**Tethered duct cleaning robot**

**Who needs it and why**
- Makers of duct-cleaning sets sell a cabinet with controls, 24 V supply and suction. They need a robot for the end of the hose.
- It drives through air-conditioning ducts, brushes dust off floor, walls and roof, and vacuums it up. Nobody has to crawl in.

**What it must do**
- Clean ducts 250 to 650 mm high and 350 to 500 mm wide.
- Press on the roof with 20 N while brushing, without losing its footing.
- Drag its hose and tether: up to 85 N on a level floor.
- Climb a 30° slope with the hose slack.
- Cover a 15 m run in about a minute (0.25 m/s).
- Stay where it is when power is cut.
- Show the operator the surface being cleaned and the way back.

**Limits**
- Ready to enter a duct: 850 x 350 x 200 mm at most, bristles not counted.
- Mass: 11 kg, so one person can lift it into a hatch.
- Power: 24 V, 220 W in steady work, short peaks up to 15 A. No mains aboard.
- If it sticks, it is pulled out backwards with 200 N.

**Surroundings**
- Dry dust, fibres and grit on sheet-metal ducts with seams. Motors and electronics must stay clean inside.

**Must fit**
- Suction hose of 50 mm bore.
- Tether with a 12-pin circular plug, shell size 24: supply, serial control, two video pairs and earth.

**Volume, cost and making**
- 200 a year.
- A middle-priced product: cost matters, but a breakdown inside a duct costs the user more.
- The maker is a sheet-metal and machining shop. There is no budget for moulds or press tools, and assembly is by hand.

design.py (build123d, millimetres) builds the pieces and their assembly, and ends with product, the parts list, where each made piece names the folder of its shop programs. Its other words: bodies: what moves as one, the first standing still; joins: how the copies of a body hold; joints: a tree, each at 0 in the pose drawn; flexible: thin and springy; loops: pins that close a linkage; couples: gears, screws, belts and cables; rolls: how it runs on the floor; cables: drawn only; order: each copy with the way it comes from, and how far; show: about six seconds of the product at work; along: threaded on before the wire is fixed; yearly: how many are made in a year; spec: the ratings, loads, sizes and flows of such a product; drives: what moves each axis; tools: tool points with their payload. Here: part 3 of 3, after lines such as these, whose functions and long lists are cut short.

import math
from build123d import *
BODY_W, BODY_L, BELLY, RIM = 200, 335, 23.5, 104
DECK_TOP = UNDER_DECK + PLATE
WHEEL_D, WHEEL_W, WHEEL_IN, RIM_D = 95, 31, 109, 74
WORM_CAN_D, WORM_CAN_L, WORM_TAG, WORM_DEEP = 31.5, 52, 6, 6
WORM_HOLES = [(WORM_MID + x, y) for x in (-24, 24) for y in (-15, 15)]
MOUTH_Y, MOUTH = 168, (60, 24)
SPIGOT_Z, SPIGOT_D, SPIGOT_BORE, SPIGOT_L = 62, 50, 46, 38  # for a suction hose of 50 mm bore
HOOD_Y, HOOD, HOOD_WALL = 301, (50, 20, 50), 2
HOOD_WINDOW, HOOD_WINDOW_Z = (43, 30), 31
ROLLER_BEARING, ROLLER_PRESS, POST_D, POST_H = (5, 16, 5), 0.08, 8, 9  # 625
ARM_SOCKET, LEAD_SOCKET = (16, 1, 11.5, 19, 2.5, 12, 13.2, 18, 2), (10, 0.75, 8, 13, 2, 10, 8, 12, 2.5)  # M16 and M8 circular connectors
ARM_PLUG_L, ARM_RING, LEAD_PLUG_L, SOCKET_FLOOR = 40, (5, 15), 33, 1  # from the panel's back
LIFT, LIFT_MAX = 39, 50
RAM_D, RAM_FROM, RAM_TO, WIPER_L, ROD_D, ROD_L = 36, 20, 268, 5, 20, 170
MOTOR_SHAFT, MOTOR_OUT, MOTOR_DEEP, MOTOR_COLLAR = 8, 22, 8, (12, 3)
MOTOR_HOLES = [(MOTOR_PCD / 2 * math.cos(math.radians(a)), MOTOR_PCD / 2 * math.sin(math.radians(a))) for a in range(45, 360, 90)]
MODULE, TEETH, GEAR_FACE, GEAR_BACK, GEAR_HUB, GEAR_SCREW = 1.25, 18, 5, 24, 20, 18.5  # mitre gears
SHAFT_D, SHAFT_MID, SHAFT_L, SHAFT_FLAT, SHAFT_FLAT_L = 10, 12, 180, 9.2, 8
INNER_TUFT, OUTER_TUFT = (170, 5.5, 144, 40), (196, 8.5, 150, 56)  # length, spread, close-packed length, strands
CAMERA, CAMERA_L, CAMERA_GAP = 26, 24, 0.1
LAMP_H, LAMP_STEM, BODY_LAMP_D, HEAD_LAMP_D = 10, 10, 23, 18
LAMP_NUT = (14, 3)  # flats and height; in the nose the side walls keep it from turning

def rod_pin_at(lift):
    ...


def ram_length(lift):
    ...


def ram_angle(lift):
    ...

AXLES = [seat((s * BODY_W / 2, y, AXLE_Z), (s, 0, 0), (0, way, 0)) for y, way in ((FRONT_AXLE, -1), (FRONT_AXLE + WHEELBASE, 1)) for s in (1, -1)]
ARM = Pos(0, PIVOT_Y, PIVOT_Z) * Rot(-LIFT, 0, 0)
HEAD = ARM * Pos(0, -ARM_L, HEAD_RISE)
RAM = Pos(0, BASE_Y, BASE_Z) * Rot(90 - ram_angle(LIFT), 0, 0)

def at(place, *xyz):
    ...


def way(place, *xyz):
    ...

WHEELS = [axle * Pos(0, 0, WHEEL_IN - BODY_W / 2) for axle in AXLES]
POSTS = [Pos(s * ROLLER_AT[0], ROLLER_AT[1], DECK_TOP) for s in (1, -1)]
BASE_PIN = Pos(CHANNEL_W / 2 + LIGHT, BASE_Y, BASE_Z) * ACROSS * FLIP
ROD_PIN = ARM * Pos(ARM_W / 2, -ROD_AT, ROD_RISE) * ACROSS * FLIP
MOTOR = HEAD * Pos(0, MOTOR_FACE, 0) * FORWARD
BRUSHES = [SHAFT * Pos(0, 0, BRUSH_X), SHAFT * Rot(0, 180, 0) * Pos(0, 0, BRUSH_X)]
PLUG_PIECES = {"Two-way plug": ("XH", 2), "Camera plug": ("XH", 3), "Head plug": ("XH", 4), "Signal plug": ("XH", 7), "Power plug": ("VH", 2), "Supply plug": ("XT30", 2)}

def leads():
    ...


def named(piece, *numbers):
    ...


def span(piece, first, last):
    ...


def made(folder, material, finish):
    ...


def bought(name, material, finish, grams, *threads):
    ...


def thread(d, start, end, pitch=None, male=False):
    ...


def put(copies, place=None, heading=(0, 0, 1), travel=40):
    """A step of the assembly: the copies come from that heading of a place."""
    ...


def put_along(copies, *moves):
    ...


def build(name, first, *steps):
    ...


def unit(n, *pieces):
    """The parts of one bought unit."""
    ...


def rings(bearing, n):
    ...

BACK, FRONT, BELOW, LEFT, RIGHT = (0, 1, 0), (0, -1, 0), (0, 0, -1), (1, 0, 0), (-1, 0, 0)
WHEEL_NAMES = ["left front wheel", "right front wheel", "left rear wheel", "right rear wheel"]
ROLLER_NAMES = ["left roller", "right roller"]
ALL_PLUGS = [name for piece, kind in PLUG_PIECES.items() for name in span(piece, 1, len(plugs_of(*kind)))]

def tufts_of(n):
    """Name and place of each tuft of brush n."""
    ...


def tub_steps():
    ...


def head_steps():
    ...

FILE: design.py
def deck_steps():
    return [
        build("arm", "Arm-1", put(named("Clip stud", 1, 2), ARM), put("Pivot tube-1", heading=LEFT, travel=60), put("Arm floor-1", ARM, BELOW, 60), put("Arm flange-1", ARM, FRONT),
              put("Pivot bush-1", heading=LEFT), put("Pivot bush-2", heading=RIGHT), put("Pivot pin-1", heading=LEFT, travel=60),
              put("@head", ARM, FRONT, 90), put(span("Head screw", 1, 4), ARM, BACK), put_along("Grommet-1", way(ARM, 0, 8, 0), way(ARM, 0, 0, -60)),
              put(named("Cable clip", 1, 2), ARM, BELOW, 70), put(named("Clip nut", 1, 2), ARM, BELOW, 70)),
        build("deck", "Deck-1", put(named("Pivot bracket", 1, 2)), put("Channel-1", heading=BELOW),
              put(named("Small clinch nut", 1, 2), heading=BELOW), put("Arm socket-1", heading=BELOW, travel=60), put("Arm socket nut-1"),
              put("Lead socket-2", heading=BELOW), put("Lead socket nut-2"),
              build("upper intake", "Upper intake-1", put("Intake screen-1", heading=BELOW, travel=60)), put("@upper intake"), put(named("Intake screw", 1, 2), travel=60),
              put(["Push rod case-1", "Push rod wiper-1", "Push rod-1"], RAM, travel=120), put(named("Pin spacer", 1, 2), heading=(0, 0.2, 1), travel=90),
              put("Base pin-1", heading=LEFT, travel=140), put("Pin clip-1", BASE_PIN, RIGHT),
              put("Lead socket-1", heading=RIGHT), *[put_along(name, (10, 0, 0), (0, 0, 90)) for name in ("Lead socket nut-1", "Lead plug-1")],
              *[step for n in (1, 2) for step in (
                  build(f"roller {n}", f"Roller-{n}", put(rings("Roller bearing", n), heading=BELOW), put(f"Roller circlip-{n}", heading=BELOW)),
                  put(f"Roller post-{n}"), put(f"@roller {n}"), put(f"Roller screw-{n}"), put(f"Roller nut-{n}", heading=BELOW))]),
        # The three sockets' leads are plugged to the board, then the deck is lowered and pushed forward onto the mouth gasket.
        # Rear camera and arm plug in from outside.
        put_along("@deck", (0, 2, 2), (0, 0, 70)), put(span("Deck screw", 1, 8)), put("Rear camera bracket-1"), put(named("Deck screw", 9, 10), travel=60),
        put(unit(2, "Camera", "Camera lens")), put("Camera screw-3", heading=LEFT), put("Camera screw-4", heading=RIGHT), put("Lead plug-2"),
        put("@arm", ARM, travel=80), put("Pivot screw-1", heading=LEFT), put("Pivot screw-2", heading=RIGHT),
        put(named("Pin spacer", 3, 4), ARM, BELOW), put("Rod pin-1", heading=LEFT, travel=60), put("Pin clip-2", ROD_PIN, RIGHT), put("Arm plug-1")]


def last_steps():
    wheels = [step for n, axle in enumerate(AXLES, 1) for step in (
        put(unit(n, "Wheel rim", "Tyre"), axle), put(f"Wheel screw-{n}", axle), put(f"Wheel cap-{n}", axle))]
    brushes = [step for n, hub in enumerate(BRUSHES, 1) for step in (
        build(f"brush {n}", f"Brush hub-{n}", *[put(name, place, travel=20) for name, place in tufts_of(n)]),
        put(f"@brush {n}", hub, travel=70), put(f"Cross screw-{n}", hub, LEFT, 50))]
    return wheels + brushes


STEEL, ALLOY, SHEET_ALLOY, BLACK, ANODISED = "steel DC01", "aluminium 6061-T6", "aluminium 5052-H32", "#202024 paint", "black anodised aluminium"
WORM = "worm gear motor 24 V 60 rpm, 1 N m, 0.6 A, 58 x 40, shaft 8 mm"
PLANETARY = "planetary gear motor 42 mm, long can, 19 to 1, 24 V, 420 rpm, 1.55 N m, 4.8 A, with thermal switch"
STROKE = ram_length(LIFT_MAX) - ram_length(0)
ACTUATOR = f"pen-type electric linear actuator 36 mm, 24 V, 1.5 A, 750 N, 5 mm/s, stroke {STROKE:.0f}, self-locking, with end switches"
WHEEL = "robot wheel 95 x 31, rubber tyre on a plastic rim, 12 mm hex"
CAMERA_NAME = "AHD 1080p camera 165 deg, 12 V 1.5 W, IP68"
BODY_LAMP, HEAD_LAMP = (f"LED eagle-eye lamp {d} mm, 12 V 1.5 W, M10 x 1" for d in (BODY_LAMP_D, HEAD_LAMP_D))
LAMP_THREAD = thread(10, (0, 0, 0), (0, 0, -LAMP_STEM), male=True)
GEAR_THREAD = thread(4, (GEAR_HUB / 2, 0, GEAR_SCREW), (SHAFT_D / 2, 0, GEAR_SCREW))
ARM_SOCKET_NAME = "circular connector M16, keyed, 8 contacts of 5 A, IP67, panel, rear mount"
LEAD_SOCKET_NAME = "circular connector M8 A, 3 pins, panel, rear mount, 60 V, 3 A, IP67"
WHEEL_RPM, BRUSH_RPM = 60, 420

product = {
    "name": "Duct cleaning robot",
    "yearly": 200,
    "pieces": {
        "Tub": made("tub", STEEL, BLACK),
        "Front wall": made("front_wall", STEEL, BLACK),
        "Rear wall": made("rear_wall", "mild steel S235", BLACK),
        "Air duct": made("air_duct", STEEL, BLACK),
        "Suction box": made("suction_box", STEEL, BLACK),
        "Hose spigot": made("hose_spigot", "mild steel S235", BLACK),
        "Intake plate": made("intake_plate", SHEET_ALLOY, ANODISED),
        "Intake gasket": made("intake_gasket", "foam", "dark grey foam"),
        "Mouth gasket": made("mouth_gasket", "foam", "black foam"),
        "Deck gasket": made("deck_gasket", "foam", "black foam"),
        "Deck": made("deck", STEEL, BLACK),
        "Channel": made("channel", STEEL, BLACK),
        "Pivot bracket": made("pivot_bracket", STEEL, BLACK),
        "Upper intake": made("upper_intake", "PA12", "black plastic"),
        "Intake screen": made("intake_screen", "stainless steel 304", "stainless steel"),
        "Roller": made("roller", "acetal (POM)", "white plastic"),
        "Roller post": made("roller_post", "stainless steel 303", "stainless steel"),
        "Rear camera bracket": made("rear_camera_bracket", STEEL, "#4a525a paint"),
        "Head camera bracket": made("head_camera_bracket", SHEET_ALLOY, BLACK),
        "Driver board": made("driver_board", "FR4", "green plastic"),
        "Axle housing": made("axle_housing", ALLOY, ANODISED),
        "Hex hub": made("hex_hub", "free-cutting steel 11SMnPb30", "zinc steel"),
        "Arm": made("arm", SHEET_ALLOY, BLACK),
        "Arm floor": made("arm_floor", SHEET_ALLOY, BLACK),
        "Arm flange": made("arm_flange", SHEET_ALLOY, BLACK),
        "Pivot tube": made("pivot_tube", ALLOY, BLACK),
        "Pivot pin": made("pivot_pin", "stainless steel 303", "stainless steel"),
        "Base pin": made("base_pin", "alloy steel 42CrMo4", "zinc steel"),
        "Rod pin": made("rod_pin", "alloy steel 42CrMo4", "zinc steel"),
        "Pin spacer": made("pin_spacer", "acetal (POM)", "black plastic"),
        "Head housing": made("head_housing", ALLOY, ANODISED),
        "Gear cover": made("gear_cover", "PA12", "black plastic"),
        "Nose": made("nose", "PA12", "black plastic"),
        "Gear spacer": made("gear_spacer", "stainless steel 303", "stainless steel"),
        "Bearing cap": made("bearing_cap", ALLOY, "aluminium"),
        "Brush shaft": made("brush_shaft", "stainless steel 303", "stainless steel"),
        "Brush hub": made("brush_hub", "PP", "#f4f2ea plastic"),
        "Inner tuft": bought(f"nylon bristle tuft on a wire anchor, 8 mm root, trimmed to {INNER_TUFT[0]} mm", "PA6", "#f4f2ea plastic", 8),
        "Outer tuft": bought(f"nylon bristle tuft on a wire anchor, 8 mm root, trimmed to {OUTER_TUFT[0]} mm", "PA6", "#f4f2ea plastic", 7),
        "Strip brush": bought("nylon strip brush in an angled aluminium holder, 230 mm", "aluminium and PA6", "black plastic", 55),
        "Leading strip brush": bought("castellated nylon strip brush in an angled aluminium holder, 230 mm", "aluminium and PA6", "black plastic", 53),
        "Wheel gearbox": bought(WORM, "zinc alloy", "zinc alloy", 230, *[thread(4, (x, y, 0), (x, y, -WORM_DEEP)) for x, y in WORM_HOLES]),
        "Wheel motor": bought(WORM, "nickel steel", "nickel", 160),
        "Axle": bought(WORM, "steel", "steel", 19),
        "Wheel rim": bought(WHEEL, "ABS", "#d6d6dc plastic", 40),
        "Tyre": bought(WHEEL, "rubber", "#2e2e30 rubber", 95),
        "Wheel cap": bought("push-in hub cap 24 mm", "PP", "#f07c14 plastic", 1.5),
        "Push rod case": bought(ACTUATOR, "aluminium", "aluminium", 586),
        "Push rod wiper": bought(ACTUATOR, "PA6", "black plastic", 4),
        "Push rod": bought(ACTUATOR, "stainless steel", "stainless steel", 110),
        "Brush gearbox": bought(PLANETARY, "steel and zinc", "steel", 290, *[thread(4, (x, y, 0), (x, y, -MOTOR_DEEP)) for x, y in MOTOR_HOLES]),
        "Brush motor": bought(PLANETARY, "zinc steel", "grey zinc steel", 410),
        "Brush motor shaft": bought(PLANETARY, "steel C45", "steel", 17),
        "Motor gear": bought("hardened mitre bevel gear, module 1.25, 18 teeth, bore 8", "steel C45", "blackened steel", 36, GEAR_THREAD),
        "Shaft gear": bought("hardened mitre bevel gear, module 1.25, 18 teeth, bore 10", "steel C45", "blackened steel", 33, GEAR_THREAD),
        "Gear shim": bought("shim ring 10 x 16 x 0.5, steel, DIN 988", "steel", "steel", 0.5),
        "Cap shim": bought("shim ring 19 x 26 x 0.5, steel, DIN 988", "steel", "steel", 1),
        "Deck shim": bought("shim ring 4 x 8 x 1, stainless steel, DIN 988", "stainless steel", "stainless steel", 0.3),
        **{f"{name} {part}": {"bought": f"BEARING {size}"} for name, size in (("Axle bearing", 6802), ("Shaft bearing", 6000), ("Pinion bearing", 6803), ("Roller bearing", 625))
           for part in ("outer", "inner")},
        "Axle seal": bought("radial shaft seal 15 x 22 x 5 with dust lip, NBR", "rubber NBR", "black rubber", 2),
        "Shaft seal": bought("radial shaft seal 10 x 19 x 7 with dust lip, NBR", "rubber NBR", "black rubber", 3),
        "Pivot bush": bought("flanged composite bush 10 x 12 x 9, flange 18", "mild steel strip with sintered bronze and PTFE lining", "tin-plated steel", 3.4),
        "Camera": bought(CAMERA_NAME, "zinc alloy", "#1c1e22 paint", 38, *[thread(3, (s * CAMERA / 2, 0, 0), (s * (CAMERA / 2 - 5.5), 0, 0)) for s in (1, -1)]),
        "Camera lens": bought(CAMERA_NAME, "glass", "#10141c plastic", 1),
        "Body lamp": bought(BODY_LAMP, "aluminium", "aluminium", 12, LAMP_THREAD),
        "Body lamp lens": bought(BODY_LAMP, "acrylic", "white plastic", 1),
        "Head lamp": bought(HEAD_LAMP, "aluminium", "aluminium", 8, LAMP_THREAD),
        "Head lamp lens": bought(HEAD_LAMP, "acrylic", "white plastic", 1),
        "Lamp nut": bought(f"lamp nut M10 x 1, {LAMP_NUT[0]} across flats", "steel", "zinc steel", 2, thread(10, (0, 0, 0), (0, 0, LAMP_NUT[1]))),
        "Tether socket": bought("flanged circular tether socket, shell size 24, keyed, 12 solder pins of 10 A, IP65, with its gasket", "zinc alloy, nickel plated", "nickel", 48),

        "Arm socket": bought(ARM_SOCKET_NAME, "zinc alloy, nickel plated", "nickel", 12, thread(ARM_SOCKET[0], (0, 0, 0), (0, 0, ARM_SOCKET[2]), ARM_SOCKET[1], True)),
        "Arm socket nut": bought(ARM_SOCKET_NAME, "brass, nickel plated", "nickel", 1.4, thread(ARM_SOCKET[0], (0, 0, 0), (0, 0, ARM_SOCKET[-1]), ARM_SOCKET[1])),
        "Arm plug": bought("circular cable plug M16, keyed, 8 contacts of 5 A, IP67, for a 7 mm cable", "zinc alloy and PA6", "black plastic", 24,
                           thread(ARM_SOCKET[0], (0, 0, ARM_RING[0]), (0, 0, ARM_SOCKET[2]), ARM_SOCKET[1])),
        "Lead socket": bought(LEAD_SOCKET_NAME, "brass, nickel plated", "nickel", 5.6, thread(LEAD_SOCKET[0], (0, 0, 0), (0, 0, LEAD_SOCKET[2]), LEAD_SOCKET[1], True),
                              thread(8, (0, 0, SOCKET_FLOOR), (0, 0, LEAD_SOCKET[2]), 1)),
        "Lead socket nut": bought(LEAD_SOCKET_NAME, "brass, nickel plated", "nickel", 1, thread(LEAD_SOCKET[0], (0, 0, 0), (0, 0, LEAD_SOCKET[-1]), LEAD_SOCKET[1])),
        "Lead plug": bought("circular cable plug M8 A, 3 pins, straight, moulded on, 60 V, 3 A, IP67", "PA6", "black plastic", 5,
                            thread(8, (0, 0, SOCKET_FLOOR), (0, 0, LEAD_SOCKET[2]), 1, True)),
        "Nose plug": bought("latched wire-to-wire connector pair, keyed, 1.25 mm pitch, 3 ways of 1 A", "PA6", "white plastic", 0.4),
        "Grommet": {**bought("rubber grommet, blind, for a 20 mm hole, 20 x 15, 1.5 mm panel", "rubber", "black rubber", 2.1), "flexible": True},
        "Roller circlip": {**bought("bore circlip DIN 472 16 x 1, groove 16.8 x 1.1", "spring steel", "blackened steel", 0.6), "flexible": True},
        "Cable bush": bought("rubber push-in cable bush for an 8 mm hole, slit", "rubber", "black rubber", 0.4),
        "Cable clip": bought("moulded nylon cable clamp for a 7 mm cable, M4", "PA6", "black plastic", 0.7),
        "Tow eye": bought("eye bolt M6, 75 kg, steel C15E, black", "forged steel C15E", "blackened steel", 45, thread(6, (0, 0, -13), (0, 0, 0), male=True)),
        **{piece: bought(f"JST {family} {ways}-way board connector with its keyed plug, {10 if family == 'VH' else 3} A", "PA6", "white plastic", 1)
           for piece, (family, ways) in PLUG_PIECES.items() if family != "XT30"},
        "Supply plug": bought("XT30 2-way board connector with its keyed plug, 15 A", "PA6", "yellow plastic", 2),
        **{piece: {"bought": size, "finish": "stainless steel"} for piece, size in {
            "Deck screw": "ISO7380 M4x10", "Socket screw": "ISO7380 M3x8", "Strip screw": "ISO7380 M4x8", "Motor screw": "ISO7380 M4x12", "Wheel screw": "ISO7380 M4x10",
            "Board screw": "ISO7380 M3x6", "Camera screw": "ISO7380 M3x6", "Bracket screw": "ISO7380 M3x6", "Cap screw": "ISO7380 M3x10",
            "Pivot screw": "ISO7380 M6x12", "Roller screw": "ISO4762 M5x25", "Cross screw": "ISO4762 M4x30", "Roller nut": "ISO7040 M5"}.items()},
        **{piece: {"bought": size, "finish": "blackened steel"} for piece, size in {
            "Intake screw": "ISO7380 M3x8", "Head screw": "ISO7380 M4x12", "Gearbox screw": "ISO4762 M4x16", "Nose screw": "ISO4762 M3x12",
            "Long nose screw": "ISO4762 M3x30", "Set screw": "ISO4026 M4x5", "Clip nut": "ISO10511 M4",
            "Pin clip": "DIN6799 6", "Clip stud": "STUD M4x10"}.items()},
        "Clinch nut": {"bought": "CLINCH M4"},
        "Small clinch nut": {"bought": "CLINCH M3"},
        "Insert": {"bought": "INSERT M3x4"},
        "Standoff": {"bought": "STANDOFF M3x8"},
    },
    "bodies": {
        "frame": ["Tub-1"],
        **{name: [f"{piece}-{n}" for piece in ("Axle", "Axle bearing inner", "Hex hub", "Set screw", "Wheel rim", "Tyre", "Wheel screw", "Wheel cap")]
           for n, name in enumerate(WHEEL_NAMES, 1)},
        **{name: [f"Roller-{n}", f"Roller bearing outer-{n}", f"Roller circlip-{n}"] for n, name in enumerate(ROLLER_NAMES, 1)},
        "arm": [*[f"{piece}-1" for piece in ("Arm", "Arm floor", "Arm flange", "Grommet", "Pivot tube", "Rod pin", "Head housing", "Brush gearbox", "Brush motor", "Gear cover", "Nose",
                                             "Pinion bearing outer", "Long nose screw", "Head camera bracket", "Cable bush", "Camera", "Camera lens")],
                *[name for piece in ("Pivot bush", "Clip stud", "Cable clip", "Clip nut", "Shaft bearing outer", "Cap shim", "Bearing cap", "Shaft seal", "Nose screw", "Insert",
                                     "Head lamp", "Head lamp lens", "Bracket screw", "Camera screw") for name in named(piece, 1, 2)],
                *named("Pin spacer", 3, 4), "Pin clip-2", *named("Lamp nut", 2, 3), *span("Head screw", 1, 4), *span("Gearbox screw", 1, 4), *span("Cap screw", 1, 6), *span("Nose plug", 1, 3)],
        "push rod case": ["Push rod case-1", "Push rod wiper-1"],
        "push rod": ["Push rod-1"],
        "brush motor": ["Brush motor shaft-1", "Gear spacer-1", "Pinion bearing inner-1", "Motor gear-1", "Set screw-5"],
        "brushes": ["Brush shaft-1", "Shaft gear-1", "Set screw-6", "Gear shim-1",
                    *[name for n in (1, 2) for name in (f"Shaft bearing inner-{n}", f"Brush hub-{n}", f"Cross screw-{n}", *dict(tufts_of(n)))]],
    },
    # Screws without a lock nut are set in medium threadlocker, which no join names
    "joins": [
        # TIG seams, airtight round the air passage; they fill the bend reliefs too
        *[[f"{piece}-1", "Tub-1", "weld"] for piece in ("Front wall", "Rear wall", "Air duct", "Suction box")],
        ["Air duct-1", "Suction box-1", "weld"], ["Suction box-1", "Rear wall-1", "weld"], ["Hose spigot-1", "Rear wall-1", "weld"],
        # TIG seams, dust-tight round the channel and the arm's floor; the brackets are welded with the pivot pin clamped between them
        *[[name, "Deck-1", "weld"] for name in ("Channel-1", *named("Pivot bracket", 1, 2))],
        *[[f"{piece}-1", "Arm-1", "weld"] for piece in ("Arm floor", "Arm flange", "Pivot tube")], ["Arm floor-1", "Arm flange-1", "weld"],
        # Self-clinching parts: the sheet flows into their undercut
        *[[name, "Tub-1", "press"] for name in span("Clinch nut", 1, 4) + span("Clinch nut", 7, 10) + span("Standoff", 1, 6)],
        *[[name, "Front wall-1", "press"] for name in span("Clinch nut", 5, 6)],
        *[[name, "Deck-1", "press"] for name in span("Small clinch nut", 1, 2)], *[[name, "Arm-1", "press"] for name in span("Clip stud", 1, 2)],
        # Sold oversize for their seats, the wheel caps with barbs, and drawn as fitted
        *[[f"{a}-{n}", f"{b}-{n}", "press"] for n in range(1, 5) for a, b in (("Axle seal", "Axle housing"), ("Wheel cap", "Wheel rim"))],
        *[join for n in (1, 2) for join in ([f"Pivot bush-{n}", "Pivot tube-1", "press"], [f"Shaft seal-{n}", f"Bearing cap-{n}", "press"])],
        ["Cable bush-1", "Nose-1", "press"],
        *[[name, "Nose-1", "press"] for name in named("Insert", 1, 2)],  # melted in
        *[[f"Roller bearing outer-{n}", f"Roller-{n}", "press"] for n in (1, 2)],
        # Low-strength retaining compound
        *[[f"Axle bearing inner-{n}", f"Hex hub-{n}", "glue"] for n in range(1, 5)], *[[f"Shaft bearing inner-{n}", "Brush shaft-1", "glue"] for n in (1, 2)],
        ["Pinion bearing inner-1", "Gear spacer-1", "glue"], ["Gear spacer-1", "Brush motor shaft-1", "glue"],
        ["Intake gasket-1", "Suction box-1", "glue"], ["Mouth gasket-1", "Front wall-1", "glue"], ["Deck gasket-1", "Tub-1", "glue"],  # self-adhesive
        *[[name, "Gear cover-1", "glue"] for name in span("Nose plug", 1, 3)],  # only the receptacles are taped on, the plugs unlatch
        *[[name, "Driver board-1", "solder"] for name in ALL_PLUGS],  # only the headers are soldered, the plugs pull out
        *[[name, f"Brush hub-{n}", "press"] for n in (1, 2) for name in dict(tufts_of(n))],  # punched in: a wire anchor bites into the hub
    ],
    "joints": [
        *[{"name": name, "type": "hinge", "on": "frame", "moves": name, "at": at(wheel, 0, 0, WHEEL_W / 2), "axis": [1, 0, 0]} for name, wheel in zip(WHEEL_NAMES, WHEELS)],
        {"name": "arm lift", "type": "hinge", "on": "frame", "moves": "arm", "at": at(ARM, 0, 0, 0), "axis": [-1, 0, 0], "range": [-LIFT, LIFT_MAX - LIFT]},
        {"name": "push rod swing", "type": "hinge", "on": "frame", "moves": "push rod case", "at": at(RAM, 0, 0, 0), "axis": [-1, 0, 0],
         "range": [ram_angle(a) - ram_angle(LIFT) for a in (0, LIFT_MAX)]},
        {"name": "push rod", "type": "slide", "on": "push rod case", "moves": "push rod", "at": at(RAM, 0, 0, RAM_TO), "axis": way(RAM, 0, 0, 1),
         "range": [ram_length(a) - ram_length(LIFT) for a in (0, LIFT_MAX)]},
        {"name": "brushes", "type": "hinge", "on": "arm", "moves": "brushes", "at": at(HEAD, 0, 0, 0), "axis": [1, 0, 0]},
        {"name": "brush motor", "type": "hinge", "on": "arm", "moves": "brush motor", "at": at(MOTOR, 0, 0, 0), "axis": way(HEAD, *BACK)},
        *[{"name": name, "type": "hinge", "on": "frame", "moves": name, "at": at(post, 0, 0, POST_H), "axis": [0, 0, 1]} for name, post in zip(ROLLER_NAMES, POSTS)],
    ],
    "loops": [{"between": ["push rod", "arm"], "at": list(rod_pin_at(LIFT)), "axis": [1, 0, 0]}],
    "couples": [{"follows": "brush motor", "drive": "brushes", "ratio": -1, "between": ["Motor gear-1", "Shaft gear-1"]}],
    # Speeds are those without load.
    "drives": [
        # No brake: the worm holds the wheel
        *[{"joint": name, "by": [f"Wheel gearbox-{n}", f"Axle-{n}"], "rated": 1, "peak": 2, "speed": 6 * WHEEL_RPM, "brake": True} for n, name in enumerate(WHEEL_NAMES, 1)],
        # No brake: the screw locks itself
        {"joint": "push rod", "by": ["Push rod case-1", "Push rod-1"], "rated": 750, "peak": 1000, "speed": 5, "brake": True},
        {"joint": "brushes", "by": ["Brush gearbox-1", "Brush motor shaft-1"], "rated": 1.5, "peak": 2.1, "speed": 6 * BRUSH_RPM},  # after the mitre gears
    ],
    # It carries no payload: this is the bristles' pressure on the roof. With the arm level it tips forward with 6.4 N m about
    # the front axle, against 7.3 N m of weight; the brushes turn top forward, so their drag holds the tail down too.
    "tools": [{"on": "Brush shaft-1", "at": at(HEAD, 0, 0, 0), "payload_kg": 2}],
    "rolls": {"along": list(FRONT), "wheels": [[name, f"Tyre-{n}"] for n, name in enumerate(WHEEL_NAMES, 1)]},
    # Rails. 24 V, 9.2 A rated, 13.8 A with every drive at its limit: from the cabinet through the tether socket (two 10 A pins
    #   a pole), 1.5 mm2, the 15 A plug J1 and fuse F1, 15 A. The cabinet's robot switch and breaker cut it, and with it every
    #   drive; the controller also stops them when the serial line goes quiet. No mains comes aboard.
    #   12 V, 0.8 A: step-down converter U7 on the board, for cameras and lamps. 5 V, 50 mA: regulator U8, for controller, amplifier and RS-485.
    # Wheel motors, 0.6 A, limited to 1.2 A: bridges U1 to U4, plugs J3 to J6, two 0.34 mm2 wires each.
    # Push rod, 1.5 A, limited to 2 A: bridge U5, plug J7, the M8 socket in the channel; its end switches are inside it.
    # Brush motor, 4.8 A, limited to 6.5 A: its own slow fuse F2, 6.3 A, MOSFET Q1, plug J8, and two 5 A contacts and
    #   two 0.5 mm2 cores a pole in the arm's socket and cable. Amplifier U10 reads shunt R6 and gives the controller 0.5 V an ampere.
    #   A thermal switch in the motor opens the circuit when it runs hot.
    # Head camera and lamps: plug J9, the arm cable's other four cores and three plugs in the nose. Rear camera: plug J10 and the
    #   M8 socket in the deck. Lamps: MOSFET Q2; those on the tub have plugs J11 and J12.
    # Plug J2 takes seven more of the tether's 12 pins: RS-485, a twisted pair for each camera, isolated by T1 and T2, and the
    #   earth core, which one board screw bonds to the tub. No encoders, electric brakes or fans: the operator drives by camera.
    "cables": leads(),
    "order": tub_steps() + head_steps() + deck_steps() + last_steps(),
    "show": [
        {"move": {"push rod": ram_length(9) - ram_length(LIFT), "brushes": 360}, "seconds": 1.5},
        {"move": {"roll": 300, "brushes": 1080}, "seconds": 1.5, "steady": True},
        {"move": {"push rod": ram_length(LIFT_MAX - 1) - ram_length(LIFT), "brushes": 1800}, "seconds": 1.5},
        {"move": {"roll": 0, "push rod": 0, "brushes": 2520}, "seconds": 1.5},
    ],
    "spec": {
        "grams": 11000, "volts": 24, "watts": 220,
        "loads": [{"on": "Tow eye-1", "newtons": 200, "way": list(BACK)}, {"on": "Hose spigot-1", "newtons": 85, "way": list(BACK)},
                  {"on": "Brush shaft-1", "newtons": 20, "way": list(BELOW)}],
        "work": [{"drive": "push rod", "by": "motor", "out": "arm lift", "travel": LIFT_MAX, "newtons": 10000, "rated": 750}],  # N mm, over the arm's own weight
        # Two intakes, both always open, share one outlet.
        "flows": [{"of": "air", "in": [0, MOUTH_Y, BELLY], "out": [0, BODY_L + SPIGOT_L - 3, SPIGOT_Z], "bore": 22},
                  {"of": "air", "in": [0, HOOD_Y, DECK_TOP + HOOD_WINDOW_Z], "out": [0, BODY_L + SPIGOT_L - 3, SPIGOT_Z], "bore": 10}],
    },
}
